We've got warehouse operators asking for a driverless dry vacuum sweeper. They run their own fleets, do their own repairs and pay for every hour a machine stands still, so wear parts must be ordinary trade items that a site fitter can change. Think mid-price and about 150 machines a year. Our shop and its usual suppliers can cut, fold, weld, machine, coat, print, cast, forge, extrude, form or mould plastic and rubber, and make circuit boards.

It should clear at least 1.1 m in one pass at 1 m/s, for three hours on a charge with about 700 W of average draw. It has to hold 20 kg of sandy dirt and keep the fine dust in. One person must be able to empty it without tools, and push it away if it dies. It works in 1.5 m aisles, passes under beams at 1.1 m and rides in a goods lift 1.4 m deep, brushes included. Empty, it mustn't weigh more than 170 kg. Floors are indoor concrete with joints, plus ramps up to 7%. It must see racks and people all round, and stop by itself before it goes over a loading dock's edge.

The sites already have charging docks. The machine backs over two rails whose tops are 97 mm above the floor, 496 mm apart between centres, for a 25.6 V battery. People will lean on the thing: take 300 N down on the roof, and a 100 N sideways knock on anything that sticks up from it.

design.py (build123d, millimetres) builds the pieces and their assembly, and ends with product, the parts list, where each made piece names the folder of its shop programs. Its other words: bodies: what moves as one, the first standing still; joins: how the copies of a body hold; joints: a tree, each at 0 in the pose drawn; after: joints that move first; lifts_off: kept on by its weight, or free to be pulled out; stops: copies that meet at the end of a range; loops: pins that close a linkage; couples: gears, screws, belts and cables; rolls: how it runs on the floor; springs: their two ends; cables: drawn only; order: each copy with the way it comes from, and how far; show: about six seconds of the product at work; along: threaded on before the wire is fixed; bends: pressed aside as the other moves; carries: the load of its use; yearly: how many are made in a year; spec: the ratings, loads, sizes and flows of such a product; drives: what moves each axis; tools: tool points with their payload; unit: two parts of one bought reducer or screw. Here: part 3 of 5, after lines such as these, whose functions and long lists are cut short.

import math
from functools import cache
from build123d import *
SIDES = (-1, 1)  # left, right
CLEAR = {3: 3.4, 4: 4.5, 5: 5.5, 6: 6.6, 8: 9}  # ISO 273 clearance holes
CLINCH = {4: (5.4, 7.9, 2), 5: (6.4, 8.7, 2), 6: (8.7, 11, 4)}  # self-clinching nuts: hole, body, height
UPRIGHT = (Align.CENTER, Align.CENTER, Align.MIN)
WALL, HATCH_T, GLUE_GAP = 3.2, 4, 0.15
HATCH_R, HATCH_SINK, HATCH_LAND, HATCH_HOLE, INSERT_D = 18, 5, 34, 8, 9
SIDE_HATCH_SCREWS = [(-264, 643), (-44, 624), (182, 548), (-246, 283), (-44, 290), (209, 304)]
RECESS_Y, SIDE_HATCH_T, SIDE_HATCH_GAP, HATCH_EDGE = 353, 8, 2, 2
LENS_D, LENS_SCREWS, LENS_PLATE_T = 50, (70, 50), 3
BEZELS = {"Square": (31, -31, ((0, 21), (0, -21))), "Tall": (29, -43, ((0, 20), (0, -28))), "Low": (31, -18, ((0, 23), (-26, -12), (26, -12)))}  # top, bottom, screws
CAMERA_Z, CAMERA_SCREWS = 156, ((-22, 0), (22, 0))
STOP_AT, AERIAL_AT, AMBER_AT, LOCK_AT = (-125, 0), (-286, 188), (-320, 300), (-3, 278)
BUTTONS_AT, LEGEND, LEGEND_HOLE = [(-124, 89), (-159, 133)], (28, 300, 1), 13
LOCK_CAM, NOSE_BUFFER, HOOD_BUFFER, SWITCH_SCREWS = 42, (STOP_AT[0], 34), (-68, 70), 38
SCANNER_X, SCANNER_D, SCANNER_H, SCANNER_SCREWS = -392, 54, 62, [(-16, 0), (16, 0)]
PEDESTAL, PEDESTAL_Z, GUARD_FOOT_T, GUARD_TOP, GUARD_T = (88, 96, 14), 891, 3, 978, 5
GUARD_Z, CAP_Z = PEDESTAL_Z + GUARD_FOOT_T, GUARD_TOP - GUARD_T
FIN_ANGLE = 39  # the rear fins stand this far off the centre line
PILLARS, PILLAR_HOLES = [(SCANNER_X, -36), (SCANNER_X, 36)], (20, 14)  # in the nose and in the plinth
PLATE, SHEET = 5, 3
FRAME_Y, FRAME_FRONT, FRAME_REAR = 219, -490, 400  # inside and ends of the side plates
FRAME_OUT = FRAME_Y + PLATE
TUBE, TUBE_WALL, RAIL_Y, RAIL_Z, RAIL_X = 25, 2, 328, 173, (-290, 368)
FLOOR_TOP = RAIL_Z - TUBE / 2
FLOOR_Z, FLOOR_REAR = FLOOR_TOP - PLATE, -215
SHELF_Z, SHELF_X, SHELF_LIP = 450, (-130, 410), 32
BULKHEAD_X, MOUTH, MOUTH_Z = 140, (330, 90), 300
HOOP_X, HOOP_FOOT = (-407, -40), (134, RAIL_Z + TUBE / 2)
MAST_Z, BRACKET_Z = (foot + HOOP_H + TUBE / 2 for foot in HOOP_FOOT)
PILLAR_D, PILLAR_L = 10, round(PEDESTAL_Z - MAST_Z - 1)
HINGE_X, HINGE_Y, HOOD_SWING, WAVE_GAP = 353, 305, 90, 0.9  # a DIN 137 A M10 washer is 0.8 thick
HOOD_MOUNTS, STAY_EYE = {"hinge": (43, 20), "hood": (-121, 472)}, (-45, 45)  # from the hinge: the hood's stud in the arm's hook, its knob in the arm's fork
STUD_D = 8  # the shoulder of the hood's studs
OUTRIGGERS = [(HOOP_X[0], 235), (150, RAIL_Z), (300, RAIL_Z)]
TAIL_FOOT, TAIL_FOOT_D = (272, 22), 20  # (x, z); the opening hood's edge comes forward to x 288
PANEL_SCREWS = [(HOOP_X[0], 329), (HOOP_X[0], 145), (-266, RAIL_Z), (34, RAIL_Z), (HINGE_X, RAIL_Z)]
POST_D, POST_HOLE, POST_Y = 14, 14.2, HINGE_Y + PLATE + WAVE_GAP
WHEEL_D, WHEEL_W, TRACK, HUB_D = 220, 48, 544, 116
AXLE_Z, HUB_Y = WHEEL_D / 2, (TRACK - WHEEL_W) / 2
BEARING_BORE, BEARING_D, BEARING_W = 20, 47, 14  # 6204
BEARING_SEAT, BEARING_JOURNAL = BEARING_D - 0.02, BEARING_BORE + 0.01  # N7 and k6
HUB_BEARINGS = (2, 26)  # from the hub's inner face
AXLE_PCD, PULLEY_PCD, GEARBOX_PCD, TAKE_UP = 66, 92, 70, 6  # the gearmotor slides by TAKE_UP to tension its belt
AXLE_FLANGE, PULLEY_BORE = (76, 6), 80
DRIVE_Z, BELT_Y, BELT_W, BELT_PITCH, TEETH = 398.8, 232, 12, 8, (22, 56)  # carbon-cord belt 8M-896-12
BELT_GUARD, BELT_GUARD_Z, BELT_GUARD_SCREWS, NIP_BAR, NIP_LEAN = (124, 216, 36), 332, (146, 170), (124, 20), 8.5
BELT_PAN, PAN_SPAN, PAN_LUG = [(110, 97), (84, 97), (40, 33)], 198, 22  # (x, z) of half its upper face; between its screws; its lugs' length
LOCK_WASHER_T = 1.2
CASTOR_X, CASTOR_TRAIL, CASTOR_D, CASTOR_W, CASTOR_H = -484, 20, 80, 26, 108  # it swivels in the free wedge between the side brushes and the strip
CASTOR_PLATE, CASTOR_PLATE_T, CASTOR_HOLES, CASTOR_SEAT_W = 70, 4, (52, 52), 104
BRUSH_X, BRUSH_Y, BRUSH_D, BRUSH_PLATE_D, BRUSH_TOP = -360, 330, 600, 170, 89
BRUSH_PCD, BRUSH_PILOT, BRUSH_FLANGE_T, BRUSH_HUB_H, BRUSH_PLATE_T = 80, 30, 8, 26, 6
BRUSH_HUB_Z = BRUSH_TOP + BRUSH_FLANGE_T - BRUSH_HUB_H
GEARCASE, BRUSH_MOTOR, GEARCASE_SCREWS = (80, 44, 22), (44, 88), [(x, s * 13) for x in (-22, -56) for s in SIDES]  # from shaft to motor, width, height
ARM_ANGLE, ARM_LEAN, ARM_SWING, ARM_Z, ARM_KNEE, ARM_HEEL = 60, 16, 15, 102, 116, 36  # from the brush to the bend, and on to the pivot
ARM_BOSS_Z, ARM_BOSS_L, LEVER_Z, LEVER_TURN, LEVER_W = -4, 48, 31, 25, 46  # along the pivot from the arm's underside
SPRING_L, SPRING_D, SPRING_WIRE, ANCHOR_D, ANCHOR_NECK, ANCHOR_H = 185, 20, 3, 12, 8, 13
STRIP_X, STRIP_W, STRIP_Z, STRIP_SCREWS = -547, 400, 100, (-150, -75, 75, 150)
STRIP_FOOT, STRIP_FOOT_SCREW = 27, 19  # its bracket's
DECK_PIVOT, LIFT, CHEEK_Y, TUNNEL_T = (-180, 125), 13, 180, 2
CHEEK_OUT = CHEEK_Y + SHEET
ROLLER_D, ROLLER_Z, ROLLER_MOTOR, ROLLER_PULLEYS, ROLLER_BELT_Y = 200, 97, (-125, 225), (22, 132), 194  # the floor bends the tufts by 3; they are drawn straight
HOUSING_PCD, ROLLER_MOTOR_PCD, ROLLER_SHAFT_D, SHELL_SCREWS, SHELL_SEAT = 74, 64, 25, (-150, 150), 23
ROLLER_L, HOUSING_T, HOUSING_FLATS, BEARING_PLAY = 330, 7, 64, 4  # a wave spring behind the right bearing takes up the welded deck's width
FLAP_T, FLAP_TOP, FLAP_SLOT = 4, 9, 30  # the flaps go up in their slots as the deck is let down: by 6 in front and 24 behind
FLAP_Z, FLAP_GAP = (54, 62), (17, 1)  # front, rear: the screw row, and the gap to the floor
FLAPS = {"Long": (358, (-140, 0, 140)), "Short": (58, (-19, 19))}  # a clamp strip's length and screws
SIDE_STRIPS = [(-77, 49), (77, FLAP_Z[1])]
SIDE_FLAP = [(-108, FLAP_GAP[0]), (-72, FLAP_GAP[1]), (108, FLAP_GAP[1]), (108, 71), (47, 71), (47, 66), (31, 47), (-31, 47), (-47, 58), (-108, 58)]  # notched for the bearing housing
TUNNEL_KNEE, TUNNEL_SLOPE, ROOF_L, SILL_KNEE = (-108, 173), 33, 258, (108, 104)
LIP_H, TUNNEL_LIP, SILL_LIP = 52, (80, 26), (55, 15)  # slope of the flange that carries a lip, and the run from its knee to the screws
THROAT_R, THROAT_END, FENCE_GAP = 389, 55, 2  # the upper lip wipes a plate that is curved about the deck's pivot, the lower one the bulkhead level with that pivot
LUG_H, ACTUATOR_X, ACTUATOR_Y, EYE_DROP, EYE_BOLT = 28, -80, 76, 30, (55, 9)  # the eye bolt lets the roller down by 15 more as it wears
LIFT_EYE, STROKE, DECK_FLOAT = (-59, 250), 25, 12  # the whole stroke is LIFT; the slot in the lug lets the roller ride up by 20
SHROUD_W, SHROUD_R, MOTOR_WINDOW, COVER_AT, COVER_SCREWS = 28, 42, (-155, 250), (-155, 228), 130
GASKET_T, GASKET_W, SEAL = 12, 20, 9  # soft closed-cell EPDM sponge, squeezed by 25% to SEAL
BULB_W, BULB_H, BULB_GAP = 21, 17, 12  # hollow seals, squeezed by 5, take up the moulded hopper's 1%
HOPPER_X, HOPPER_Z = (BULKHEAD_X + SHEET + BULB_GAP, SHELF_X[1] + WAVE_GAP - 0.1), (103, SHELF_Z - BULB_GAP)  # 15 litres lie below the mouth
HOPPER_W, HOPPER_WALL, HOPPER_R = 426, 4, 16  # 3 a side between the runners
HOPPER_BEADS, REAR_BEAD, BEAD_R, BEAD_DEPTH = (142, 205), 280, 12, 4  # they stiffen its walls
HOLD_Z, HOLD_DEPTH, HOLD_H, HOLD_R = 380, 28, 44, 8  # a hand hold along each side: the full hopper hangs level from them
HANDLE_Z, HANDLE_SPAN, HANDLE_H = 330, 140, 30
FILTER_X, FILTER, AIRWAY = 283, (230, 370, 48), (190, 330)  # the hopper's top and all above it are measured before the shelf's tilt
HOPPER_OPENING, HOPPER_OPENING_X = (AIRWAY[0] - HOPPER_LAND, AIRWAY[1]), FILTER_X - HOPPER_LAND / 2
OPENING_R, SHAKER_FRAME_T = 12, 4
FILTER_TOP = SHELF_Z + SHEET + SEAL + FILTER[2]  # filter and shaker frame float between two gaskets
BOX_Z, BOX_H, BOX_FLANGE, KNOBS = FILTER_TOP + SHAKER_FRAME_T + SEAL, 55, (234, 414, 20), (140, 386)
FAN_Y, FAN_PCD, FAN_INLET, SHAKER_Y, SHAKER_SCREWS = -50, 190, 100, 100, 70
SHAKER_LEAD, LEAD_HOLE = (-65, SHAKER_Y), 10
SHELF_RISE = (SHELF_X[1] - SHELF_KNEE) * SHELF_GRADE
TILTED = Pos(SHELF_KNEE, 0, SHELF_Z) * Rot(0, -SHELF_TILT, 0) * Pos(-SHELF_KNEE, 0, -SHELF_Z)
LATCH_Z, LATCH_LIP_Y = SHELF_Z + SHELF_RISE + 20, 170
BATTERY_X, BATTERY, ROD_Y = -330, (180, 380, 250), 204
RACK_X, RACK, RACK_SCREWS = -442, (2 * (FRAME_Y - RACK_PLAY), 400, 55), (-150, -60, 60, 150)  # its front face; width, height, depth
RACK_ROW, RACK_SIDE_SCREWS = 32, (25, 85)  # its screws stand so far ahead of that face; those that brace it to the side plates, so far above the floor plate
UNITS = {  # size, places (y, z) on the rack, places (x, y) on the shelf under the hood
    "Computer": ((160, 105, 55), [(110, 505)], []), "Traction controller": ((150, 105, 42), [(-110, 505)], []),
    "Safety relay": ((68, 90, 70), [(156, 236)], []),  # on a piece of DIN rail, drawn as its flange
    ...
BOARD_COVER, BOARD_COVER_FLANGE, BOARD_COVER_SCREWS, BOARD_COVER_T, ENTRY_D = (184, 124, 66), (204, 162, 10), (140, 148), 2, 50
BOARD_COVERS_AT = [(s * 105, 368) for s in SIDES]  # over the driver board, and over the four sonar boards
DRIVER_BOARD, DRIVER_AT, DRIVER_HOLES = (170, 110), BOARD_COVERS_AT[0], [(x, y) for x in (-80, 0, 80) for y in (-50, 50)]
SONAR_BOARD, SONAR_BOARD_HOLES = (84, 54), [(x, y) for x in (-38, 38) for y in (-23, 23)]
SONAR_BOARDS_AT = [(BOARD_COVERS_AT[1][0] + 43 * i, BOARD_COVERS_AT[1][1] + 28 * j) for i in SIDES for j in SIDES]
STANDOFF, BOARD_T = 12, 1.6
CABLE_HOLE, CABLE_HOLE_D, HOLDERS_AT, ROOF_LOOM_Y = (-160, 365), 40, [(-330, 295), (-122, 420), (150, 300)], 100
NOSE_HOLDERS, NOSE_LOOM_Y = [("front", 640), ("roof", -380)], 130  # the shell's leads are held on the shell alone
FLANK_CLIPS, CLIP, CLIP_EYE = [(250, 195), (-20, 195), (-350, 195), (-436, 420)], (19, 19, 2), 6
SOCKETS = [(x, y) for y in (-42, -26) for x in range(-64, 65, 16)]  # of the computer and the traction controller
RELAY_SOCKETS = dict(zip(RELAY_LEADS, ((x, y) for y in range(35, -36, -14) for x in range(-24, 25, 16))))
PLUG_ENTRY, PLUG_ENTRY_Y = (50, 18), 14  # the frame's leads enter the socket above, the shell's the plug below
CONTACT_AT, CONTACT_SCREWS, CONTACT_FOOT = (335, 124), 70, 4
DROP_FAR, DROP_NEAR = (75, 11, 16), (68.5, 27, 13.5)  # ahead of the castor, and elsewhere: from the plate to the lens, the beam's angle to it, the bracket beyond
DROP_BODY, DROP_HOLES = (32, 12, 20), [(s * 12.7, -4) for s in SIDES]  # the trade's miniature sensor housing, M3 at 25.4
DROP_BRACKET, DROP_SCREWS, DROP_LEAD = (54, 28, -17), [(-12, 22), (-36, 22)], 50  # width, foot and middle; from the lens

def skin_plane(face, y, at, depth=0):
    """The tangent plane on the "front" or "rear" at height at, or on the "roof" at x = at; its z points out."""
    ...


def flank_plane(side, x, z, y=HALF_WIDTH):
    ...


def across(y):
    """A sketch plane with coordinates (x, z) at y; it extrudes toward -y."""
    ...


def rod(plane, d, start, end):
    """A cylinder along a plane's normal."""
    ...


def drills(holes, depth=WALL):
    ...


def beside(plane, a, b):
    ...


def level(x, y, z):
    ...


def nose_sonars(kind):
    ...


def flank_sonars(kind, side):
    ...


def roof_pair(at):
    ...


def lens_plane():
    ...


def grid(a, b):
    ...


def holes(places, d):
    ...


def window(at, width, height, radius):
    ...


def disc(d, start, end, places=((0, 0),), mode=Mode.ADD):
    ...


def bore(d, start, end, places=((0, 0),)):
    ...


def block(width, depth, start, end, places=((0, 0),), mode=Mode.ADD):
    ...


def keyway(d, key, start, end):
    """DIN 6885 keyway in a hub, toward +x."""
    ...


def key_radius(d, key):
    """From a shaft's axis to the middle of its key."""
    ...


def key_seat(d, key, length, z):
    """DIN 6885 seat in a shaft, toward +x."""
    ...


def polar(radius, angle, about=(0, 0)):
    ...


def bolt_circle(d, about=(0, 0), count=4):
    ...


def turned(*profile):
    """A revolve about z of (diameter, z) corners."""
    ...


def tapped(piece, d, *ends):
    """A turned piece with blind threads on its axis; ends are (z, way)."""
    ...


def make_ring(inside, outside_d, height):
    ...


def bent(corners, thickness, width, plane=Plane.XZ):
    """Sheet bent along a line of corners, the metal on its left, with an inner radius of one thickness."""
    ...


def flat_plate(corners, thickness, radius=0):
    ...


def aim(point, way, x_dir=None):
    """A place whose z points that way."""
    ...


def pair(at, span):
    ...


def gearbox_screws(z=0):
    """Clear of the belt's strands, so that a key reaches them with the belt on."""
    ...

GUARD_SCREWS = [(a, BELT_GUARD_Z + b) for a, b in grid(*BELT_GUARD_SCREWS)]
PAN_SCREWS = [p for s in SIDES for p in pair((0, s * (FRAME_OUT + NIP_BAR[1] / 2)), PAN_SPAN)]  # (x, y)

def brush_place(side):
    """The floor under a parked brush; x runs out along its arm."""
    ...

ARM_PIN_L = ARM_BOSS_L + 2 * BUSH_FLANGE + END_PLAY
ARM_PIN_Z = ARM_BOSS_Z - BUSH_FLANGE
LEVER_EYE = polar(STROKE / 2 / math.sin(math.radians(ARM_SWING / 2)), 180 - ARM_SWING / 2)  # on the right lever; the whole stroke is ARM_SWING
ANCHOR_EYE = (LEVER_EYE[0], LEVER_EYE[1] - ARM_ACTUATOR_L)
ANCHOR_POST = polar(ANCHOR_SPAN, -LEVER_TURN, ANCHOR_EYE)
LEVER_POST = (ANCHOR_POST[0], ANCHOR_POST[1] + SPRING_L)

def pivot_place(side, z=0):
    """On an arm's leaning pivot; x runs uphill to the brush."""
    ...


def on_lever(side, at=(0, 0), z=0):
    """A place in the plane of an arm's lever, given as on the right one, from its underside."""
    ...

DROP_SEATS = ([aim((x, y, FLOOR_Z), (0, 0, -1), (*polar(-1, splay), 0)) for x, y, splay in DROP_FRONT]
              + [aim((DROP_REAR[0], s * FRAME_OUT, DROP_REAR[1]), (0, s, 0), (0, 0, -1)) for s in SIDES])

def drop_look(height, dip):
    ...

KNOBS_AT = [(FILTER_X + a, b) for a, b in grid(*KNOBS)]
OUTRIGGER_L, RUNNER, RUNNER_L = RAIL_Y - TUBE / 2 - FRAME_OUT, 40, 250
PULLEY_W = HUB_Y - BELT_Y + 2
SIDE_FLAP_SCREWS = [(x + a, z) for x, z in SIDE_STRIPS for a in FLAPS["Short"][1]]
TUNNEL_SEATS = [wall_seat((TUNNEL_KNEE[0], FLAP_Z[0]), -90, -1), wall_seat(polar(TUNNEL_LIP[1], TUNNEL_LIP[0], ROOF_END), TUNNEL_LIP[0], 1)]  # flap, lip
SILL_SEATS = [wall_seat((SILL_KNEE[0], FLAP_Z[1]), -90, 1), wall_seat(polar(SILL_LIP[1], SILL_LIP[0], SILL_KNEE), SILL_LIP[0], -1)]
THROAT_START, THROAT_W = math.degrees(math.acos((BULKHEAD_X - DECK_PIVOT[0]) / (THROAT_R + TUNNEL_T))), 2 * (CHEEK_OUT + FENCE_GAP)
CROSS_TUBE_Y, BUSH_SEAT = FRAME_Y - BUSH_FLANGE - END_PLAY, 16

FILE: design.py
def flap_strip(kind, above, below, thickness):
    length, screws = FLAPS[kind]
    with BuildPart() as strip:
        with BuildSketch():
            with Locations((0, (above - below) / 2)):
                RectangleRounded(length, above + below, 2)
            holes([(x, 0) for x in screws], CLEAR[4])
        extrude(amount=thickness)
    return strip.part


def make_throat_lip():
    """Drawn straight, into the face that bends it"""
    return flap_strip("Long", FLAP_TOP, LIP_H - FLAP_TOP, FLAP_T)


def make_clamp_strip(kind):
    return flap_strip(kind, 8, 8, TUNNEL_T)


FLAP_DROP = FLAP_Z[1] - FLAP_GAP[1]  # from the top of a long flap's slots to its edge

FLAP_OUTLINES = {"Long": [(s * FLAPS["Long"][0] / 2, z) for s in SIDES for z in (-FLAP_DROP, FLAP_TOP)[::s]], "Short": SIDE_FLAP}


def make_flap(kind):
    screws = [(x, 0) for x in FLAPS[kind][1]] if kind == "Long" else SIDE_FLAP_SCREWS
    with BuildPart() as flap:
        add(flat_plate(FLAP_OUTLINES[kind], FLAP_T, 2))
        with BuildSketch():
            with Locations(*[(x, z - FLAP_SLOT / 2) for x, z in screws]):
                SlotCenterToCenter(FLAP_SLOT, CLEAR[4], rotation=90)
        extrude(amount=FLAP_T, mode=Mode.SUBTRACT)
    return flap.part


def make_bearing_housing():
    seat = BEARING_D + 0.02  # H7: the outer ring slides
    with BuildPart() as housing:
        add(turned((BEARING_D + 1, -BEARING_W), (57, -BEARING_W), (58, 0.5 - BEARING_W), (58, 0), (86, 0), (86, HOUSING_T - 0.5), (85, HOUSING_T),
                   (41, HOUSING_T), (41, BEARING_PLAY), (seat, BEARING_PLAY), (seat, 0.5 - BEARING_W)))
        block(100, HOUSING_FLATS, -BEARING_W, HOUSING_T, mode=Mode.INTERSECT)  # room for the side flap
        bore(CLEAR[5], 0, HOUSING_T, bolt_circle(HOUSING_PCD))
    return housing.part


def make_bearing_spring():
    """Its waves are drawn as a ring"""
    return make_ring(41, BEARING_D - 0.5, BEARING_PLAY)


SHAFT_SHOULDER, SHAFT_END, ROLLER_PULLEY_W = CHEEK_OUT - BEARING_W, ROLLER_BELT_Y + 13.7, 14
SHAFT_KEY = (BEARING_BORE, 6, 16, ROLLER_BELT_Y + 3)  # shaft diameter, width, length, z


def cross_holes(d, start, end):
    return [rod(Plane((0, 0, z), z_dir=(1, 0, 0)), d, start, end) for z in SHELL_SCREWS]


def make_roller_shaft():
    d = BEARING_JOURNAL
    with BuildPart() as shaft:
        add(tapped(turned((0, -CHEEK_OUT), (d - 1, -CHEEK_OUT), (d, 1 - CHEEK_OUT), (d, -SHAFT_SHOULDER), (ROLLER_SHAFT_D, -SHAFT_SHOULDER),
                          (ROLLER_SHAFT_D, SHAFT_SHOULDER + BEARING_PLAY), (d, SHAFT_SHOULDER + BEARING_PLAY),
                          (d, SHAFT_END - 1), (d - 1, SHAFT_END), (0, SHAFT_END)), 8, (SHAFT_END, -1)))
        add([key_seat(*SHAFT_KEY), *cross_holes(CLEAR[6], -ROLLER_SHAFT_D, ROLLER_SHAFT_D)], mode=Mode.SUBTRACT)
    return shaft.part


def make_roller_half(*screw_holes):
    """Three chevron rows of tufts on half a core; the halves are changed from below with the shaft in place."""
    blade = Solid.make_box(ROLLER_D / 2 - 40.2, 6, 17, Plane((40, -3, -8.5)))
    with BuildPart() as roller:
        add(Pos(0, 0, -ROLLER_L / 2) * make_ring(ROLLER_SHAFT_D, 90, ROLLER_L))
        split(bisect_by=Plane.YZ.offset(0.5))
        add([Pos(0, 0, 19.5 * k) * Rot(0, 0, 60 * row - 80 + 5 * abs(k)) * blade for row in range(3) for k in range(-8, 9)])
        for size in screw_holes:
            add(cross_holes(*size), mode=Mode.SUBTRACT)
    return roller.part


def make_roller_pulley():
    hub, d, w = CHEEK_OUT + BEARING_PLAY - ROLLER_BELT_Y, ROLLER_PULLEYS[1], ROLLER_PULLEY_W
    with BuildPart() as pulley:
        add(turned((20, hub), (28, hub), (28, hub + 1), (36, hub + 1), (36, 4), (d - 14, 4), (d - 14, 0), (d, 0), (d, w), (d - 14, w), (d - 14, w - 4),
                   (36, w - 4), (36, w), (20, w)))
        keyway(20, 6, hub, w)
        bore(24, 0, w, bolt_circle(HOUSING_PCD))
    return pulley.part


def make_roller_motor():
    with BuildPart() as motor:
        add(turned((12.1, 2.5), (25, 2.5), (25, 0), (80, 0), (80, -136), (72, -140), (0, -140), (0, -125), (46, -125), (46, -14), (12.1, -14)))
        bore(5, -10, 0, bolt_circle(ROLLER_MOTOR_PCD))
    return motor.part


def make_roller_rotor():
    """The belt's ribs are cut in the end of the shaft."""
    start, d = ROLLER_BELT_Y - CHEEK_Y, ROLLER_PULLEYS[0]
    return turned((0, -124.9), (45, -124.9), (45, -14.1), (12, -14.1), (12, start), (d, start), (d, start + ROLLER_PULLEY_W), (0, start + ROLLER_PULLEY_W))


def make_lug():
    with BuildPart() as lug:
        with BuildSketch():
            Polygon((-TUBE / 2, 0), (TUBE / 2, 0), (10, LUG_H + 11), (-10, LUG_H + 11), align=None)
            fillet(vertices().group_by(Axis.Y)[-1], 9)
            holes([(0, LUG_H)], 8.1)
        extrude(amount=PLATE)
    return lug.part


RAISED = Pos(DECK_PIVOT[0], 0, DECK_PIVOT[1]) * Rot(0, -LIFT, 0) * Pos(-DECK_PIVOT[0], 0, -DECK_PIVOT[1])
UPPER_EYE, LOWER_EYE = Vector(ACTUATOR_X, ACTUATOR_Y, SHELF_Z - EYE_DROP), (RAISED * Pos(LIFT_EYE[0], ACTUATOR_Y, LIFT_EYE[1])).position
ACTUATOR_L, ACTUATOR_WAY = (LOWER_EYE - UPPER_EYE).length, (LOWER_EYE - UPPER_EYE).normalized()
RAM_NUT = (56, 68)  # from the upper eye, with the rod in


def make_lift_lug():
    """It stands on the tunnel; the deck hangs in the top of its slot, which lies in line with the actuator."""
    x, z = LIFT_EYE
    pull = math.degrees(math.atan2(UPPER_EYE.Z - z, UPPER_EYE.X - x))
    knee = polar(TUNNEL_T, TUNNEL_SLOPE + 90, TUNNEL_KNEE)
    foot = [(a, knee[1] + (a - knee[0]) * math.tan(math.radians(TUNNEL_SLOPE))) for a in (x - 16, x + 12)]
    with BuildPart() as lug:
        with BuildSketch():
            Polygon(*foot, (x + 10, z + 11), (x - 10, z + 11), align=None)
            fillet(vertices().group_by(Axis.Y)[-1], 9)
            with Locations(polar(-DECK_FLOAT / 2, pull, LIFT_EYE)):
                SlotCenterToCenter(DECK_FLOAT, 8.2, rotation=pull, mode=Mode.SUBTRACT)
        extrude(amount=PLATE)
    return lug.part


def make_eye_bolt():
    """DIN 444 LB M8."""
    length, thickness = EYE_BOLT
    with BuildPart() as bolt:
        add(aim((0, -thickness / 2, 0), (0, 1, 0)) * make_ring(8.05, 18, thickness))
        disc(8, 6, length)
    return bolt.part


def clevis(z, tongue=PLATE, throat=15):
    block(30, tongue + 0.4, z - throat, z + throat, mode=Mode.SUBTRACT)
    add(rod(flank_plane(1, 0, z, 0), 8.1, -15, 15), mode=Mode.SUBTRACT)


def make_actuator():
    """Its limit switches stop it at both ends of the stroke."""
    with BuildPart() as case:
        block(18, 20, -10, 20)
        block(40, 78, 20, 50, [(0, 19)])
        disc(32, 50, 110)
        disc(36, 50, 110, [(0, 38)])
        bore(26.1, RAM_NUT[0], RAM_NUT[1] + STROKE)
        bore(20.1, RAM_NUT[0], 110)
        clevis(0, EYE_BOLT[1])
    return case.part


def make_actuator_rod(length, throat):
    """For an actuator of that length between its eyes, with the rod in."""
    with BuildPart() as ram:
        disc(26, *RAM_NUT)
        disc(20, RAM_NUT[1], length - throat - 5)
        block(18, 20, length - throat - 5, length + 10)
        clevis(length, throat=throat)
    return ram.part


STAY_LUG = (OUTRIGGERS[1][0], RAIL_Z + TUBE / 2)
STAY_RUN = Vector(HINGE_X + STAY_EYE[0] - STAY_LUG[0], 0, RAIL_Z + STAY_EYE[1] - STAY_LUG[1] - LUG_H)


def make_stay_tube():
    with BuildPart() as tube:
        block(18, 20, -10, 18)
        disc(18, 18, 138)
        bore(10.1, 20, 138)
        clevis(0)
    return tube.part


def make_stay_rod():
    length = STAY_RUN.length
    with BuildPart() as ram:
        disc(10, 22, length - 18)
        block(18, 20, length - 18, length + 10)
        clevis(length)
    return ram.part


def make_clevis_pin():
    return turned((0, -12), (12, -12), (12, -10), (8, -10), (8, 10.2), (6, 10.2), (6, 10.95), (8, 10.95), (8, 12.5), (7, 13), (0, 13))


def make_e_clip():
    with BuildPart() as clip:
        add(make_ring(6, 12, 0.7))
        block(8, 5, 0, 0.7, [(4, 0)], Mode.SUBTRACT)
    return clip.part


# ---------------------------------------------------------------- hopper, filter and fan

def hopper_form(wall):
    (front, rear), (bottom, top), reach = HOPPER_X, HOPPER_Z, BEAD_R - BEAD_DEPTH
    with BuildPart() as form:
        block(rear - front - 2 * wall, HOPPER_W - 2 * wall, bottom + wall, SHELF_Z + SHELF_RISE, [((front + rear) / 2, 0)])
        split(bisect_by=Plane(TILTED * Pos(0, 0, top - wall)), keep=Keep.BOTTOM)
        fillet(edges(), HOPPER_R - wall)
        for z in HOPPER_BEADS:
            with BuildSketch(level((front + rear) / 2, 0, z), mode=Mode.PRIVATE) as girth:
                RectangleRounded(rear - front + 2 * reach, HOPPER_W + 2 * reach, HOPPER_R + reach)
            path = girth.sketch.wire()
            with BuildSketch(Plane(path @ 0, z_dir=path % 0)):
                Circle(BEAD_R + wall)
            sweep(path=path, mode=Mode.SUBTRACT)
        with BuildSketch(Plane.YZ):
            with Locations(*pair((0, HOLD_Z), HOPPER_W)):
                RectangleRounded(2 * (HOLD_DEPTH + wall), HOLD_H + 2 * wall, HOLD_R + wall)
        extrude(amount=2 * rear, mode=Mode.SUBTRACT)
        walls = [face for face in faces() if face.bounding_box().size.Z > 2 * HOLD_H]
        fillet([e for face in walls for e in face.edges() if all(abs(v.Z - HOLD_Z) < HOLD_H / 2 + wall + 1 for v in e.vertices())], HOLD_R - wall)
        add(rod(flank_plane(1, rear + reach, REAR_BEAD, 0), 2 * (BEAD_R + wall), -HOPPER_W, HOPPER_W), mode=Mode.SUBTRACT)
    return form.part


def handle_seats():
    return [Plane((HOPPER_X[1], s * HANDLE_SPAN / 2, HANDLE_Z), x_dir=(0, 1, 0), z_dir=(1, 0, 0)) for s in SIDES]


def make_hopper():
    top = level(HOPPER_OPENING_X, 0, HOPPER_Z[1] + SHELF_RISE), HOPPER_OPENING, SHELF_RISE + HOPPER_WALL
    mouth = Plane((HOPPER_X[0], 0, MOUTH_Z), x_dir=(0, 1, 0), z_dir=(-1, 0, 0)), MOUTH, 2 * HOPPER_WALL
    with BuildPart() as hopper:
        add(hopper_form(0))
        add(hopper_form(HOPPER_WALL), mode=Mode.SUBTRACT)
        for plane, size, depth in (top, mouth):
            with BuildSketch(plane):
                RectangleRounded(*size, OPENING_R)
            extrude(amount=-depth, mode=Mode.SUBTRACT)
        add(drills([(p, INSERT_D) for p in handle_seats()]), mode=Mode.SUBTRACT)
    return hopper.part


def make_handle():
    end, leg = HANDLE_SPAN / 2 + 12, HANDLE_SPAN / 2 - 18
    with BuildPart() as handle:
        add(bent([(-end, 0), (-leg, 0), (-leg, HANDLE_H), (leg, HANDLE_H), (leg, 0), (end, 0)], SHEET, 28))
        bore(CLEAR[6], 0, SHEET, pair((0, 0), HANDLE_SPAN))
    return handle.part


def make_latch():
    with BuildPart() as latch:
        with BuildSketch():
            with Locations((0, -28)):
                SlotOverall(80, 24, rotation=90)
            holes([(0, 0)], 10.2)
        extrude(amount=PLATE)
    return latch.part


def gasket_outline(opening, width):
    with BuildSketch() as outline:
        RectangleRounded(opening[0] + 2 * width, opening[1] + 2 * width, OPENING_R + width)
        window((0, 0), *opening, OPENING_R)
    return outline.sketch


def make_gasket():
    with BuildPart() as gasket:
        extrude(gasket_outline(AIRWAY, GASKET_W), GASKET_T)
    return gasket.part


def make_bulb_seal(opening):
    """Its hollow is not drawn"""
    with BuildPart() as seal:
        extrude(gasket_outline(opening, BULB_W), BULB_H)
        fillet(edges().group_by(Axis.Z)[-1], BULB_W / 2 - 1)
    return seal.part


def make_filter():
    """Its frame has a spigot that drops into the shelf's opening."""
    length, width, height = FILTER
    folds = [(y, 3 if k % 2 else height - 8) for k, y in enumerate(range(-170, 171, 10))]
    with BuildPart() as panel:
        block(length, width, 0, height)
        with BuildSketch():
            RectangleRounded(AIRWAY[0] - 2, AIRWAY[1] - 2, OPENING_R)
        extrude(amount=-SEAL - SHEET)
        block(AIRWAY[0] - 12, AIRWAY[1] - 12, -SEAL - SHEET, height, mode=Mode.SUBTRACT)
        with BuildSketch(Plane.YZ):
            Polygon(*folds, *[(y, z + 4) for y, z in folds[::-1]], align=None)
        extrude(amount=AIRWAY[0] / 2, both=True)
    return panel.part


def make_shaker_frame():
    """It lies on the filter and hands the shaker's beat to it; the knobs' sleeves keep it in place."""
    end, bridge = AIRWAY[1] / 2 - 6, 22
    with BuildPart() as frame:
        with BuildSketch():
            RectangleRounded(*BOX_FLANGE)
            for low, high in ((-end, SHAKER_Y - bridge), (SHAKER_Y + bridge, end)):
                window((0, (low + high) / 2), AIRWAY[0] - 12, high - low, OPENING_R)
            holes(grid(*KNOBS), 14)
            holes(pair((0, SHAKER_Y), SHAKER_SCREWS), CLINCH[4][0])
        extrude(amount=SHAKER_FRAME_T)
    return frame.part


FAN_SCREWS = bolt_circle(FAN_PCD, (0, FAN_Y))
BOX_HOLES = [(level(*at, BOX_H + WALL), CLEAR[4]) for at in FAN_SCREWS] + [(level(*SHAKER_LEAD, BOX_H + WALL), LEAD_HOLE)]


def box_form(wall):
    """The filter box's inside (wall = 0), which is the forming tool, or its outside."""
    with BuildPart() as form:
        with BuildSketch():
            RectangleRounded(AIRWAY[0] + 2 * wall, AIRWAY[1] + 2 * wall, 24 + wall)
        extrude(amount=BOX_H + wall, taper=4)
        fillet(edges().group_by(Axis.Z)[-1], 6 + wall)
        block(BOX_FLANGE[0] + 80, BOX_FLANGE[1] + 80, -80, wall)
        fillet(faces().filter_by(Plane.XY).sort_by(Axis.Z)[1].inner_wires()[0].edges(), 6 - wall)
    return form.part


def make_filter_box():
    outer, inner = box_form(WALL), box_form(0)
    with BuildPart() as box:
        with BuildSketch():
            RectangleRounded(*BOX_FLANGE)
            holes([(0, FAN_Y)], FAN_INLET)
            holes(grid(*KNOBS), 7)
        extrude(amount=2 * BOX_H)
        add(outer, mode=Mode.INTERSECT)
        add(inner, mode=Mode.SUBTRACT)
        add(drills(BOX_HOLES), mode=Mode.SUBTRACT)
    return box.part


def make_knob(length):
    with BuildPart() as knob:
        add(turned((0, -length), (6, -length), (6, 0), (14, 0), (14, 12), (32, 14), (32, 22), (0, 22)))
        bore(9, 12, 22, bolt_circle(35, count=6))
    return knob.part


def make_fan_housing():
    with BuildPart() as fan:
        add(turned((FAN_INLET, 0), (170, 0), (170, 60), (92, 60), (92, 100), (84, 106), (0, 106), (0, 96), (50.2, 96), (50.2, 66), (12.1, 66), (12.1, 57),
                   (164, 57), (164, 3), (FAN_INLET, 3)))
        disc(26, 0, 3, bolt_circle(FAN_PCD))
        block(60, 50, 3, 57, [(-85, 35)])
        block(70, 44, 6, 54, [(-80, 35)], Mode.SUBTRACT)
        block(2, 2, 6, 54, [(-114, 35 + y) for y in range(-15, 16, 6)])  # the outlet's guard
        bore(164, 3, 57)
        bore(CLEAR[4], 0, 3, bolt_circle(FAN_PCD))
    return fan.part


def make_impeller():
    with BuildPart() as impeller:
        add(turned((0, 50), (150, 50), (150, 53), (12, 53), (12, 66.1), (50, 66.1), (50, 95.9), (0, 95.9)))
        with Locations((0, 0, 8)), PolarLocations(58, 9):
            Box(36, 2, 42, rotation=(0, 0, 45), align=UPRIGHT)
    return impeller.part


def make_shaker():
    with BuildPart() as shaker:
        block(SHAKER_SCREWS + 16, 40, 0, 3)
        block(30, 40, 3, 12)
        add(aim((0, -25, 27), (0, 1, 0)) * turned((0, 0), (42, 0), (42, 55), (6.1, 55), (6.1, 48), (22.2, 48), (22.2, 8), (0, 8)))
        bore(CLEAR[4], 0, 3, pair((0, 0), SHAKER_SCREWS))
    return shaker.part


def make_shaker_weight():
    with BuildPart() as weight:
        add(turned((0, 8.1), (22, 8.1), (22, 47.9), (6, 47.9), (6, 68), (0, 68)))
        disc(24, 58, 68, [(7, 0)])
    return weight.part


# ---------------------------------------------------------------- electrics

TERMINALS, DATA_PORT = [(55, -150), (-55, -150)], (-55, 120)  # plus, minus


def make_battery():
    with BuildPart() as battery:
        block(*BATTERY[:2], 0, BATTERY[2])
        fillet(edges().filter_by(Axis.Z), 8)
        disc(20, BATTERY[2], BATTERY[2] + 12, TERMINALS)
        disc(14, BATTERY[2], BATTERY[2] + 12, [DATA_PORT])
    return battery.part


def battery_channel(half, lip, thickness):
    with BuildPart() as channel:
        add(bent([(-half, lip), (-half, 0), (half, 0), (half, lip)], thickness, 2 * ROD_Y + 22))
        bore(7, 0, thickness, [(0, s * ROD_Y) for s in SIDES])
    return channel.part


def make_battery_tray():
    return battery_channel(BATTERY[0] / 2 + 2 * TUNNEL_T, 25, TUNNEL_T)


def make_battery_clamp():
    return battery_channel(22, 20, SHEET)


def board_screws():
    """Standoff places (y, z) on the rack."""
    return [(y + a, z + b) for (y, z), screws in [(DRIVER_AT, DRIVER_HOLES), *((at, SONAR_BOARD_HOLES) for at in SONAR_BOARDS_AT)] for a, b in screws]


def cover_screws():
    return [(y + a, z + b) for y, z in BOARD_COVERS_AT for a, b in grid(*BOARD_COVER_SCREWS)]


def unit_screws():
    return [p for size, places, _ in UNITS.values() for at in places for p in pair(at, size[0] + 14)]


def on_rack(y, z, rise=0):
    return aim((RACK_X - rise, y, z), (-1, 0, 0), (0, -1, 0))


def make_rack():
    """Drawn lying on its back: x is the robot's left, y is up, and the units stand on z = 0."""
    width, height, depth = RACK
    foot = 2 * SHEET + 2
    with BuildPart() as rack:
        add(Pos(0, (height + foot) / 2) * bent([(-width / 2, depth), (-width / 2, -SHEET), (width / 2, -SHEET), (width / 2, depth)], SHEET, height - foot))
        add(bent([(0, depth), (0, -SHEET), (foot, -SHEET)], SHEET, width - 80, Plane.YZ))
        bore(CLINCH[4][0], -SHEET, 0, [(-y, z - FLOOR_TOP) for y, z in unit_screws() + cover_screws()])
        bore(4.2, -SHEET, 0, [(-y, z - FLOOR_TOP) for y, z in board_screws()])
        add([rod(flank_plane(1, y, RACK_ROW, 0), CLEAR[5], 0, SHEET) for y in RACK_SCREWS], mode=Mode.SUBTRACT)
        add([rod(Plane((0, z, RACK_ROW), z_dir=(1, 0, 0)), 6.5, -width, width) for z in RACK_SIDE_SCREWS], mode=Mode.SUBTRACT)  # wide, for the bends' scatter
    return rack.part


def make_unit(name):
    width, height, depth = UNITS[name][0]
    with BuildPart() as unit:
        block(width, height, 0, depth)
        fillet(edges().filter_by(Axis.Z), 4)
        block(width + 26, min(height - 10, 40), 0, 3)
        bore(CLEAR[4], 0, 3, pair((0, 0), width + 14))
        if width > 100:
            block(5, height - 40, depth - 8, depth, [(x, 20) for x in range(-60, 61, 10)], Mode.SUBTRACT)
            block(13, 12, depth, depth + 6, SOCKETS)
        elif name == "Safety relay":
            block(11, 11, depth, depth + 6, RELAY_SOCKETS.values())
        elif name.endswith("plug"):
            block(*PLUG_ENTRY, depth, depth + 6, [(0, s * PLUG_ENTRY_Y) for s in SIDES])
        else:
            disc(12, depth, depth + 6, [(0, -20), (0, 20)])  # terminals
        if name == "Contactor":
            block(10, 10, depth, depth + 6, pair((0, 0), 24))  # control sockets
        if name == "Isolator":
            block(40, 10, depth, depth + 22)
    return unit.part


def board_cover_form(wall):
    """A board cover's inside (wall = 0), which is the forming tool, or its outside."""
    width, height, depth = BOARD_COVER
    with BuildPart() as form:
        with BuildSketch():
            RectangleRounded(width + 2 * wall, height + 2 * wall, 14 + wall)
        extrude(amount=depth + wall, taper=4)
        fillet(edges().group_by(Axis.Z)[-1], 6 + wall)
        block(BOARD_COVER_FLANGE[0] + 80, BOARD_COVER_FLANGE[1] + 80, -80, wall)
        fillet(faces().filter_by(Plane.XY).sort_by(Axis.Z)[1].inner_wires()[0].edges(), 5 - wall)
    return form.part


def make_board_cover():
    """It keeps the dust off the boards."""
    outer, inner = board_cover_form(BOARD_COVER_T), board_cover_form(0)
    with BuildPart() as cover:
        with BuildSketch():
            RectangleRounded(*BOARD_COVER_FLANGE)
            holes([(0, 0)], ENTRY_D)
            holes(grid(*BOARD_COVER_SCREWS), 5)
        extrude(amount=2 * BOARD_COVER[2])
        add(outer, mode=Mode.INTERSECT)
        add(inner, mode=Mode.SUBTRACT)
    return cover.part


def make_board(size, screws):
    with BuildPart() as board:
        with BuildSketch():
            Rectangle(*size)
            holes(screws, 3.2)
        extrude(amount=BOARD_T)
    return board.part


def drop_holes(d):
    return [rod(flank_plane(1, *at, 0), d, -DROP_BODY[1], DROP_BODY[1]) for at in DROP_HOLES]


def make_drop_sensor():
    """It looks along z through its two lenses."""
    with BuildPart() as sensor:
        block(*DROP_BODY[:2], -DROP_BODY[2], 0)
        disc(8, 0, 0.5, pair((0, 0), 9))
        add(drop_holes(CLEAR[3]), mode=Mode.SUBTRACT)
    return sensor.part


def make_drop_bracket(height, dip, past):
    (width, foot, middle), side = DROP_BRACKET, DROP_BODY[1] / 2
    with BuildPart() as bracket:
        add(bent([(side, height + past), (side, 0), (side + foot, 0)], SHEET, width, Plane.YZ.offset(middle)))
        bore(CLEAR[4], 0, SHEET, DROP_SCREWS)
        add([drop_look(height, dip) * hole for hole in drop_holes(3)], mode=Mode.SUBTRACT)
    return bracket.part


def make_contact_block():
    with BuildPart() as holder:
        block(CONTACT_SCREWS + 16, 36, 0, CONTACT_FOOT)
        block(56, 36, CONTACT_FOOT, 44)
        bore(CLEAR[4], 0, CONTACT_FOOT, pair((0, 0), CONTACT_SCREWS))
    return holder.part


def make_contact_shoe():
    with BuildPart() as shoe:
        add(Pos(0, 0, 10) * flat_plate([(-24, -18), (-14, -34), (14, -34), (24, -18)], 28))
    return shoe.part


def make_hood_switch():
    with BuildPart() as switch:
        block(SWITCH_SCREWS + 12, 18, 0, 3)
        block(26, 18, 3, 18)
        bore(CLEAR[4], 0, 3, pair((0, 0), SWITCH_SCREWS))
    return switch.part


def make_cable_holder():
    with BuildPart() as holder:
        block(28, 34, 0, 3)
        block(10, 32, 3, 33)
        block(10, 28, 3, 31, mode=Mode.SUBTRACT)
    return holder.part


def make_cable_clip():
    length, width, t = CLIP
    with BuildPart() as clip:
        block(length, width, 0, t)
        block(8, CLIP_EYE + 2 * t, t, CLIP_EYE + 2 * t)
        block(8, CLIP_EYE, t, CLIP_EYE + t, mode=Mode.SUBTRACT)
    return clip.part


def make_grommet(hole, wall, inside):
    d = hole + 1
    return turned((inside, -wall - 2), (hole - 1, -wall - 2), (d, -wall), (d, 0), (d + 6, 0), (d + 6, 2), (inside, 2))


# ---------------------------------------------------------------- fasteners

def socketed(screw, across_flats, top, depth):
    with BuildPart() as piece:
        add(screw)
        with BuildSketch(Plane.XY.offset(top)):
            RegularPolygon(across_flats / 2, 6, major_radius=False)
        extrude(amount=-depth, mode=Mode.SUBTRACT)
    return piece.part


def shank(d, length):
    return (0, -length), (d - 1, -length), (d, 0.5 - length), (d, 0)


@cache
def make_button_screw(d, length):
    head = d * (1.9 if d < 6 else 1.75)
    return socketed(turned(*shank(d, length), (head, 0), (head, 0.08 * d), (0.9 * head, 0.22 * d), (0.78 * d, 0.55 * d), (0, 0.55 * d)), 0.62 * d, 0.55 * d,
                    0.35 * d)


def make_cover_screw():
    return socketed(turned(*shank(6, 16), (17, 0), (17, 1), (12, 2.3), (0, 2.3)), 4, 2.3, 2.2)


def make_sunk_screw():
    return socketed(turned(*shank(3, 10)[:3], (3, -1.86), (6.7, 0), (0, 0)), 2, 0, 1.3)


def cross_head(d, head, height, *stem):
    with BuildPart() as screw:
        add(turned(*stem, (head, 0), (head, 0.5 * height), (1.2 * d, height), (0, height)))
        block(d, d / 5, 0.4 * d, d, mode=Mode.SUBTRACT)
        block(d / 5, d, 0.4 * d, d, mode=Mode.SUBTRACT)
    return screw.part


def make_pan_screw(d, head, length):
    return cross_head(d, head, 0.8 * d, *shank(d, length))


def make_cap_screw():
    return socketed(turned(*shank(5, 12), (8.5, 0), (8.5, 4.5), (7.5, 5), (0, 5)), 4, 5, 2.5)


def make_shoulder_screw(length):
    """ISO 7379; its shoulder stands on z = 0."""
    top = length + 5.5
    return socketed(turned(*shank(6, 11), (STUD_D, 0), (STUD_D, length), (13, length), (13, top), (0, top)), 4, top, 3.3)


def make_clinch_nut(d):
    hole, body, height = CLINCH[d]
    return turned((d, -0.9), (hole, -0.9), (hole, 0), (body, 0), (body, height), (d, height))


def make_heat_insert(d, hole, length=3):
    return turned((d, -length), (hole, -length), (hole, 0), (d, 0))


def make_insert():
    return turned((6, -7), (INSERT_D, -7), (INSERT_D, -1), (13, -1), (13, 0), (INSERT_D, 0), (INSERT_D, WALL - 0.4), (6, WALL - 0.4))


def make_nut(d, across_flats, height, collar=0):
    with BuildPart() as nut:
        with BuildSketch():
            RegularPolygon(across_flats / 2, 6, major_radius=False)
            holes([(0, 0)], d)
        extrude(amount=height)
        if collar:
            add(turned((d, height), (0.94 * across_flats, height), (0.8 * across_flats, height + collar), (d, height + collar)))
    return nut.part


# ---------------------------------------------------------------- where each copy stands; the left side comes first

UP, DOWN, FORWARD, BACK = (0, 0, 1), (0, 0, -1), (-1, 0, 0), (1, 0, 0)


def outward(y, places=((0, AXLE_Z),), x_dir=None):
    """On both sides, at each (x, z), with z pointing out."""
    return [aim((x, s * y, z), (0, s, 0), x_dir) for s in SIDES for x, z in places]


def inward(y, places):
    return [aim((x, s * y, z), (0, -s, 0)) for s in SIDES for x, z in places]


def plates(y, thickness):
    """A plate drawn in (x, z) on both sides, its inner face at y."""
    return [across(-y).location, across(y + thickness).location]


def spots(places, z, way=UP):
    return [aim((x, y, z), way) for x, y in places]


def within(parents, children):
    return [parent * child for parent in parents for child in children]


def seated(planes, rise=0.0):
    return [p.offset(rise).location for p in planes]


def behind(planes, hollow=0.2):
    """Inside the wall; under the roof's hollow a nut bears on its corners."""
    return [p.offset(-WALL - hollow).location * Rot(180, 0, 0) for p in planes]


def flank_places(kind):
    return seated(flank_sonars(kind, -1) + flank_sonars(kind, 1))


def sonar_places(kind):
    return seated(nose_sonars(kind)) + flank_places(kind)


def unit_places(name):
    return [on_rack(*at) for at in UNITS[name][1]] + spots(UNITS[name][2], SHELF_Z + SHEET)


PIVOTS = [pivot_place(s) for s in SIDES]
BRUSHES = [brush_place(s) for s in SIDES]
ARM_ACTUATORS = [on_lever(s, ANCHOR_EYE, PLATE / 2) * aim((0, 0, 0), (0, s, 0), FORWARD) for s in SIDES]
DRIVES = outward(FRAME_Y, [(0, DRIVE_Z)])
HINGES = [(HINGE_X, RAIL_Z)]
ROLLER = RAISED * aim((0, 0, ROLLER_Z), (0, -1, 0), DOWN)
ALONG_BELT = RAISED * aim((0, 0, ROLLER_Z), (0, -1, 0), (ROLLER_MOTOR[0], 0, ROLLER_MOTOR[1] - ROLLER_Z))
ROLLER_DRIVE = RAISED * outward(CHEEK_Y, [ROLLER_MOTOR])[0]
ACTUATOR = Plane(UPPER_EYE, x_dir=Vector(0, 1, 0).cross(ACTUATOR_WAY), z_dir=ACTUATOR_WAY).location
STAYS = [Plane((STAY_LUG[0], s * (HINGE_Y + PLATE / 2), STAY_LUG[1] + LUG_H), x_dir=Vector(0, 1, 0).cross(STAY_RUN), z_dir=STAY_RUN).location for s in SIDES]
CLEVISES = [place * aim((0, 0, z), (0, 1, 0)) for place, length in ((ACTUATOR, ACTUATOR_L), *((stay, STAY_RUN.length) for stay in STAYS)) for z in (0, length)]
CLEVISES += [on_lever(s, eye, PLATE / 2) * Rot(0, 0, 90 * s) for s in SIDES for eye in (ANCHOR_EYE, LEVER_EYE)]
SCANNER = Pos(SCANNER_X, 0, GUARD_Z)
BOX_TOP, SHAKER_SEAT = TILTED * Pos(FILTER_X, 0, BOX_Z + BOX_H + WALL), TILTED * Pos(FILTER_X, SHAKER_Y, FILTER_TOP + SHAKER_FRAME_T)
HOOD_SWITCH = [aim((HOOD_BUFFER[0], 0, BRACKET_Z + PLATE), UP, (0, 1, 0))]
CASTOR_STUDS = [(CASTOR_X + a, b) for a, b in grid(*CASTOR_HOLES)]
LONG_ROWS = within([RAISED], seated(TUNNEL_SEATS + SILL_SEATS))
SHORT_ROWS = [RAISED * flank_plane(s, *at, CHEEK_OUT).location for s in SIDES for at in SIDE_STRIPS]
FLAP_SEATS = [(row * Pos(x, 0), wall) for kind, rows, wall in (("Long", LONG_ROWS, TUNNEL_T), ("Short", SHORT_ROWS, SHEET)) for row in rows
              for x in FLAPS[kind][1]]
DROPS = within(DROP_SEATS[:1], [drop_look(*DROP_FAR[:2])]) + within(DROP_SEATS[1:], [drop_look(*DROP_NEAR[:2])])
CONTACTS = [flank_plane(s, *CONTACT_AT, FRAME_OUT).location for s in SIDES]
LENS_SEATS = [beside(lens_plane(), *p) for p in grid(*LENS_SCREWS)]

SIDE_SEATS = [flank_plane(s, *p, RECESS_Y) for s in SIDES for p in SIDE_HATCH_SCREWS]
STOP_SEAT = skin_plane("roof", 0, STOP_AT[0])
BUTTON_SEATS = [p for at in BUTTONS_AT for p in roof_pair(at)]
RODS = [(BATTERY_X, s * ROD_Y) for s in SIDES]
FINS = [Pos(SCANNER_X, 0, CAP_Z) * Rot(0, 0, angle) * across(GUARD_T / 2).location for angle in (180, -FIN_ANGLE, FIN_ANGLE)]
HOLDERS = [*(aim((x, s * FRAME_OUT, z), (0, s, 0), run) for s in SIDES for (x, z), run in zip(HOLDERS_AT, (BACK, BACK, DOWN))),
           aim((HOOP_X[0], ROOF_LOOM_Y, MAST_Z - TUBE), DOWN)]
NOSE_HOLDER_SEATS = [behind([skin_plane(face, s * NOSE_LOOM_Y, at)], 0.4)[0] * Rot(0, 0, -90 * (face == "front")) for s in SIDES for face, at in NOSE_HOLDERS]
INSERT_RISE = -WALL - 0.1
SHAFT_ENDS = outward(HUB_Y + HUB_BEARINGS[1] + BEARING_W) + outward(HUB_Y, [(0, DRIVE_Z)]) + [ROLLER * Pos(0, 0, ROLLER_BELT_Y + ROLLER_PULLEY_W)]
ROLLER_ENDS = within([RAISED], outward(CHEEK_OUT, [(0, ROLLER_Z)]))
ROLLER_BEARINGS = [end * Pos(0, 0, z - BEARING_W) for end, z in zip(ROLLER_ENDS, (BEARING_PLAY, 0))]
SLEEVES = outward(HINGE_Y, HINGES) + [aim((SHELF_X[1] + WAVE_GAP + PLATE, 0, LATCH_Z), FORWARD)]
CAMERA = seated([skin_plane("front", 0, CAMERA_Z)], GLUE_GAP)
BEZEL_SEATS = [p for kind in BEZELS for p in within(sonar_places(kind), spots(BEZELS[kind][2], 0))] + within(CAMERA, spots(CAMERA_SCREWS, 0))

AT = {
    "Side plate": plates(FRAME_Y, PLATE),
    "Floor plate": [Pos(0, 0, FLOOR_Z)],
    "Shelf": [Pos()],
    "Bulkhead": [aim((BULKHEAD_X, 0, 0), BACK)],
    "Fence": plates(CHEEK_OUT + FENCE_GAP, TUNNEL_T),
    "Throat plate": [across(0).location * Pos(DECK_PIVOT) * Rot(0, 0, THROAT_START)],
    "Runner": [aim((BULKHEAD_X + SHEET + RUNNER_L * (s > 0), s * FRAME_Y, HOPPER_Z[0] - SHEET), (-s, 0, 0), (0, -s, 0)) for s in SIDES],
    "Outrigger": outward(FRAME_OUT, OUTRIGGERS),
    "Rail": [Pos(0, s * RAIL_Y, RAIL_Z) for s in SIDES],
    "Front hoop": [Pos(HOOP_X[0], 0, HOOP_FOOT[0])],
    "Rear hoop": [Pos(HOOP_X[1], 0, HOOP_FOOT[1])],
    "Panel post": outward(POST_Y, PANEL_SCREWS),
    "Tail foot": spots([(TAIL_FOOT[0], s * RAIL_Y) for s in SIDES], TAIL_FOOT[1]),
    "Mast plate": [Pos(SCANNER_X, 0, MAST_Z)],
    "Pillar": spots(PILLARS, PEDESTAL_Z - PILLAR_L),
    "Roof bracket": [Pos(0, 0, BRACKET_Z)],
    "Pan lug": spots(PAN_SCREWS, BELT_PAN[0][1]),
    "Nip bar": [aim((k * BELT_GUARD[0] / 2, s * (FRAME_OUT + NIP_BAR[1] / 2), WHEEL_D), (k, 0, 0), UP) * Rot(0, NIP_LEAN, 0) * Pos(-NIP_BAR[0] / 2, 0)
                for s in SIDES for k in SIDES],
    "Stub axle": outward(FRAME_OUT),
    "Axle screw": outward(FRAME_OUT + AXLE_FLANGE[1], bolt_circle(AXLE_PCD, (0, AXLE_Z))),
    "Wheel hub": outward(HUB_Y),
    "Tyre": outward(HUB_Y),
    "Wheel bearing inner": within(outward(HUB_Y), [Pos(0, 0, z) for z in HUB_BEARINGS]),
    "Wheel bearing outer": within(outward(HUB_Y), [Pos(0, 0, z) for z in HUB_BEARINGS]),
    "Bearing spacer": outward(HUB_Y + HUB_BEARINGS[0] + BEARING_W),
    "Wheel pulley": outward(HUB_Y - PULLEY_W),
    "Pulley screw": within(outward(HUB_Y), spots(bolt_circle(PULLEY_PCD), 41)),
    "Drive belt": outward(BELT_Y, x_dir=UP),
    "Drive pulley": outward(HUB_Y - PULLEY_W, [(0, DRIVE_Z)]),
    "Gearbox": DRIVES,
    "Gearbox output": DRIVES,
    "Wheel stator": DRIVES,
    "Wheel rotor": DRIVES,
    "Wheel brake": DRIVES,
    "Wheel encoder": DRIVES,
    "Release lever": [place * Rot(0, 0, 90 + 90 * s) for place, s in zip(DRIVES, SIDES)],
    "Gearbox washer": outward(FRAME_OUT, gearbox_screws(DRIVE_Z)),
    "Gearbox screw": outward(FRAME_OUT + 1.6, gearbox_screws(DRIVE_Z)),
    "Pulley key": outward(BELT_Y + 7, [(key_radius(20, 6), DRIVE_Z)]) + [ROLLER * Pos(key_radius(*SHAFT_KEY[:2]), 0, SHAFT_KEY[3])],
    "End washer": SHAFT_ENDS,
    "End lock": within(SHAFT_ENDS, [Pos(0, 0, SHEET)]),
    "End screw": within(SHAFT_ENDS, [Pos(0, 0, SHEET + LOCK_WASHER_T)]),
    "Belt guard": [flank_plane(s, 0, BELT_GUARD_Z, FRAME_OUT).location for s in SIDES],
    "Window cover": outward(FRAME_OUT, [COVER_AT])[:1],
    "Belt pan": [Pos(0, s * (FRAME_OUT + NIP_BAR[1] / 2), 0) for s in SIDES],
    "Belt guard screw": outward(FRAME_OUT + TUNNEL_T, GUARD_SCREWS) + outward(FRAME_OUT + TUNNEL_T, pair(COVER_AT, COVER_SCREWS))[:2]
                        + spots(PAN_SCREWS, BELT_PAN[0][1] - TUNNEL_T, DOWN),
    "Castor seat": [Pos(CASTOR_X, 0, CASTOR_H)],
    "Castor plate": [Pos(CASTOR_X, 0, CASTOR_H)],
    "Castor fork": [Pos(CASTOR_X, 0, CASTOR_H)],
    "Castor wheel": [aim((CASTOR_X + CASTOR_TRAIL, 0, CASTOR_D / 2), (0, 1, 0))],
    "Castor stud": spots(CASTOR_STUDS, CASTOR_H + PLATE, DOWN),
    "Castor nut": spots(CASTOR_STUDS, CASTOR_H - CASTOR_PLATE_T, DOWN),
    "Pivot bracket": within(PIVOTS, [Pos(0, 0, ARM_PIN_Z + ARM_PIN_L)]),
    "Anchor bracket": [on_lever(s, ANCHOR_EYE) * Rot(0, 0, -s * LEVER_TURN) for s in SIDES],
    "Brush arm": within(BRUSHES, [Pos(0, 0, ARM_Z)]),
    "Arm boss": within(PIVOTS, [Pos(0, 0, ARM_BOSS_Z)]),
    "Arm lever": [on_lever(-1) * aim((0, 0, PLATE), DOWN), on_lever(1)],
    "Bush": within(PIVOTS, [Pos(0, 0, ARM_BOSS_Z), aim((0, 0, ARM_BOSS_Z + ARM_BOSS_L), DOWN)]) + inward(CROSS_TUBE_Y, [DECK_PIVOT]),
    "Arm pin": within(PIVOTS, [Pos(0, 0, ARM_PIN_Z)]),
    "Arm screw": within(PIVOTS, [Pos(0, 0, ARM_PIN_Z + ARM_PIN_L + PLATE)]),
    "Spring post": [on_lever(s, post) * aim((0, 0, PLATE), DOWN) for post in (LEVER_POST, ANCHOR_POST) for s in SIDES],
    "Arm spring": [on_lever(s, LEVER_POST, -ANCHOR_H) * aim((0, 0, 0), (0, 0, -s), (0, -s, 0)) for s in SIDES],
    "Arm actuator": ARM_ACTUATORS,
    "Arm actuator rod": within(ARM_ACTUATORS, [Pos(0, 0, STROKE)]),
    "Brush motor": within(BRUSHES, [Pos(0, 0, ARM_Z + PLATE)]),
    "Brush shaft": within(BRUSHES, [Pos(0, 0, ARM_Z + PLATE)]),
    "Brush motor screw": within(BRUSHES, spots(GEARCASE_SCREWS, ARM_Z, DOWN)),
    "Brush key": within(BRUSHES, [Pos(key_radius(12, 4), 0, BRUSH_HUB_Z + BRUSH_HUB_H / 2)]),
    "Brush hub": within(BRUSHES, [Pos(0, 0, BRUSH_HUB_Z)]),
    "Hub washer": within(BRUSHES, [Pos(0, 0, BRUSH_HUB_Z - 1.5)]),
    "Hub lock": within(BRUSHES, [Pos(0, 0, BRUSH_HUB_Z - 2.5)]),
    "Hub screw": within(BRUSHES, spots([(0, 0)], BRUSH_HUB_Z - 2.5, DOWN)),
    "Brush plate": within(BRUSHES, [Pos(0, 0, BRUSH_TOP)]),
    "Bristles": within(BRUSHES, [Pos(0, 0, BRUSH_TOP)]),
    "Brush washer": within(BRUSHES, spots(bolt_circle(BRUSH_PCD, count=3), BRUSH_TOP - BRUSH_PLATE_T, DOWN)),
    "Brush screw": within(BRUSHES, spots(bolt_circle(BRUSH_PCD, count=3), BRUSH_TOP - BRUSH_PLATE_T - 3, DOWN)),
    "Strip bracket": [Pos(STRIP_X, 0)],
    "Bracket screw": spots([(STRIP_X + STRIP_FOOT_SCREW, y) for y in STRIP_SCREWS], FLOOR_Z - TUNNEL_T, DOWN),
    "Strip brush": [Pos(STRIP_X, 0)],
    "Strip nut": [aim((STRIP_X + 4 + TUNNEL_T, y, STRIP_Z), BACK) for y in STRIP_SCREWS],
    "Strip screw": [aim((STRIP_X - 4, y, STRIP_Z), FORWARD) for y in STRIP_SCREWS],
    "Cheek": within([RAISED], plates(CHEEK_Y, SHEET)),
    "Tunnel": [RAISED],
    "Sill": [RAISED],
    "Cross tube": inward(CROSS_TUBE_Y, [DECK_PIVOT])[:1],
    "Lug": within(plates(HINGE_Y, PLATE), [Pos(STAY_LUG)]),
    "Lift lug": [RAISED * across(ACTUATOR_Y + PLATE / 2).location],
    "Belt shroud": [ALONG_BELT * Pos(0, 0, CHEEK_OUT + SHROUD_W / 2) * Rot(angle, 0, 0) for angle in (0, 180)],
    "Deck shaft": inward(FRAME_Y, [DECK_PIVOT])[:1],
    "Deck screw": outward(FRAME_OUT, [DECK_PIVOT]),
    "Long flap": [row * Pos(0, FLAP_DROP + gap - z) for row, z, gap in zip(LONG_ROWS[::2], FLAP_Z, FLAP_GAP)],
    "Throat lip": LONG_ROWS[1::2],
    "Short flap": within([RAISED], plates(CHEEK_OUT, FLAP_T)),
    "Long strip": within(LONG_ROWS, [Pos(0, 0, FLAP_T)]),
    "Short strip": within(SHORT_ROWS, [Pos(0, 0, FLAP_T)]),
    "Flap nut": [seat * aim((0, 0, -wall), DOWN) for seat, wall in FLAP_SEATS],
    "Flap screw": [seat * Pos(0, 0, FLAP_T + TUNNEL_T) for seat, _ in FLAP_SEATS],
    "Lower roller half": [ROLLER],
    "Upper roller half": [ROLLER * Rot(0, 0, 180)],
    "Roller screw": [ROLLER * aim((SHELL_SEAT, 0, z), BACK) for z in SHELL_SCREWS],
    "Roller shaft": [ROLLER],
    "Bearing housing": ROLLER_ENDS,
    "Roller bearing inner": ROLLER_BEARINGS,
    "Roller bearing outer": ROLLER_BEARINGS,
    "Bearing spring": ROLLER_ENDS[1:],
    "Housing nut": within(ROLLER_ENDS, spots(bolt_circle(HOUSING_PCD), -SHEET, DOWN)),
    "Housing screw": within(ROLLER_ENDS, spots(bolt_circle(HOUSING_PCD), HOUSING_T)),
    "Roller pulley": [ROLLER * Pos(0, 0, ROLLER_BELT_Y)],
    "Roller motor": [ROLLER_DRIVE],
    "Roller rotor": [ROLLER_DRIVE],
    "Roller motor screw": within([ROLLER_DRIVE], spots(bolt_circle(ROLLER_MOTOR_PCD), SHEET)),
    "Roller belt": [ALONG_BELT * Pos(0, 0, ROLLER_BELT_Y + 1)],
    "Eye bolt": [Pos(UPPER_EYE)],
    "Eye nut": [aim((ACTUATOR_X, ACTUATOR_Y, z), out) for z, out in ((SHELF_Z, DOWN), (SHELF_Z + SHEET, UP))],
    "Actuator": [ACTUATOR],
    "Actuator rod": [ACTUATOR],
    "Clevis pin": CLEVISES,
    "E clip": within(CLEVISES, [Pos(0, 0, 10.22)]),
    "Mouth gasket": [aim((BULKHEAD_X + SHEET, 0, MOUTH_Z), BACK)],
    "Hopper gasket": [TILTED * aim((FILTER_X, 0, SHELF_Z), DOWN)],
    "Top gasket": [TILTED * Pos(FILTER_X, 0, z) for z in (SHELF_Z + SHEET, BOX_Z - GASKET_T)],
    "Hopper": [Pos()],
    "Handle": [aim((HOPPER_X[1], 0, HANDLE_Z), BACK)],
    "Handle insert": seated(handle_seats(), -HOPPER_WALL - 0.1),
    "Handle screw": seated(handle_seats(), SHEET),
    "Latch": [aim((SHELF_X[1] + WAVE_GAP, 0, LATCH_Z), BACK)],
    "Filter": [TILTED * Pos(FILTER_X, 0, FILTER_TOP - FILTER[2])],
    "Shaker frame": [TILTED * Pos(FILTER_X, 0, FILTER_TOP)],
    "Filter box": [TILTED * Pos(FILTER_X, 0, BOX_Z)],
    "Knob sleeve": within([TILTED], spots(KNOBS_AT, SHELF_Z + SHEET)),
    "Knob": within([TILTED], spots(KNOBS_AT, BOX_Z + WALL)),
    "Shelf nut": within([TILTED], spots(KNOBS_AT, SHELF_Z, DOWN)) + [aim((SHELF_X[1] - SHEET, 0, LATCH_Z), FORWARD)],
    "Fan housing": [BOX_TOP * Pos(0, FAN_Y) * Rot(0, 0, 90)],  # it blows at the left flank, away from the electrics, and out under the skirt
    "Impeller": [BOX_TOP * Pos(0, FAN_Y)],
    "Fan screw": within([BOX_TOP], spots(FAN_SCREWS, 3)),
    "Fan washer": within([BOX_TOP], spots(FAN_SCREWS, -WALL, DOWN)),
    "Fan nut": within([BOX_TOP], spots(FAN_SCREWS, -WALL - 0.8, DOWN)),
    "Box grommet": [BOX_TOP * Pos(SHAKER_LEAD)],
    "Shaker": [SHAKER_SEAT],
    "Shaker weight": [SHAKER_SEAT * aim((0, -25, 27), (0, 1, 0))],
    "Shaker nut": within([SHAKER_SEAT], spots(pair((0, 0), SHAKER_SCREWS), -SHAKER_FRAME_T, DOWN)),
    "Shaker screw": within([SHAKER_SEAT], spots(pair((0, 0), SHAKER_SCREWS), 3)),
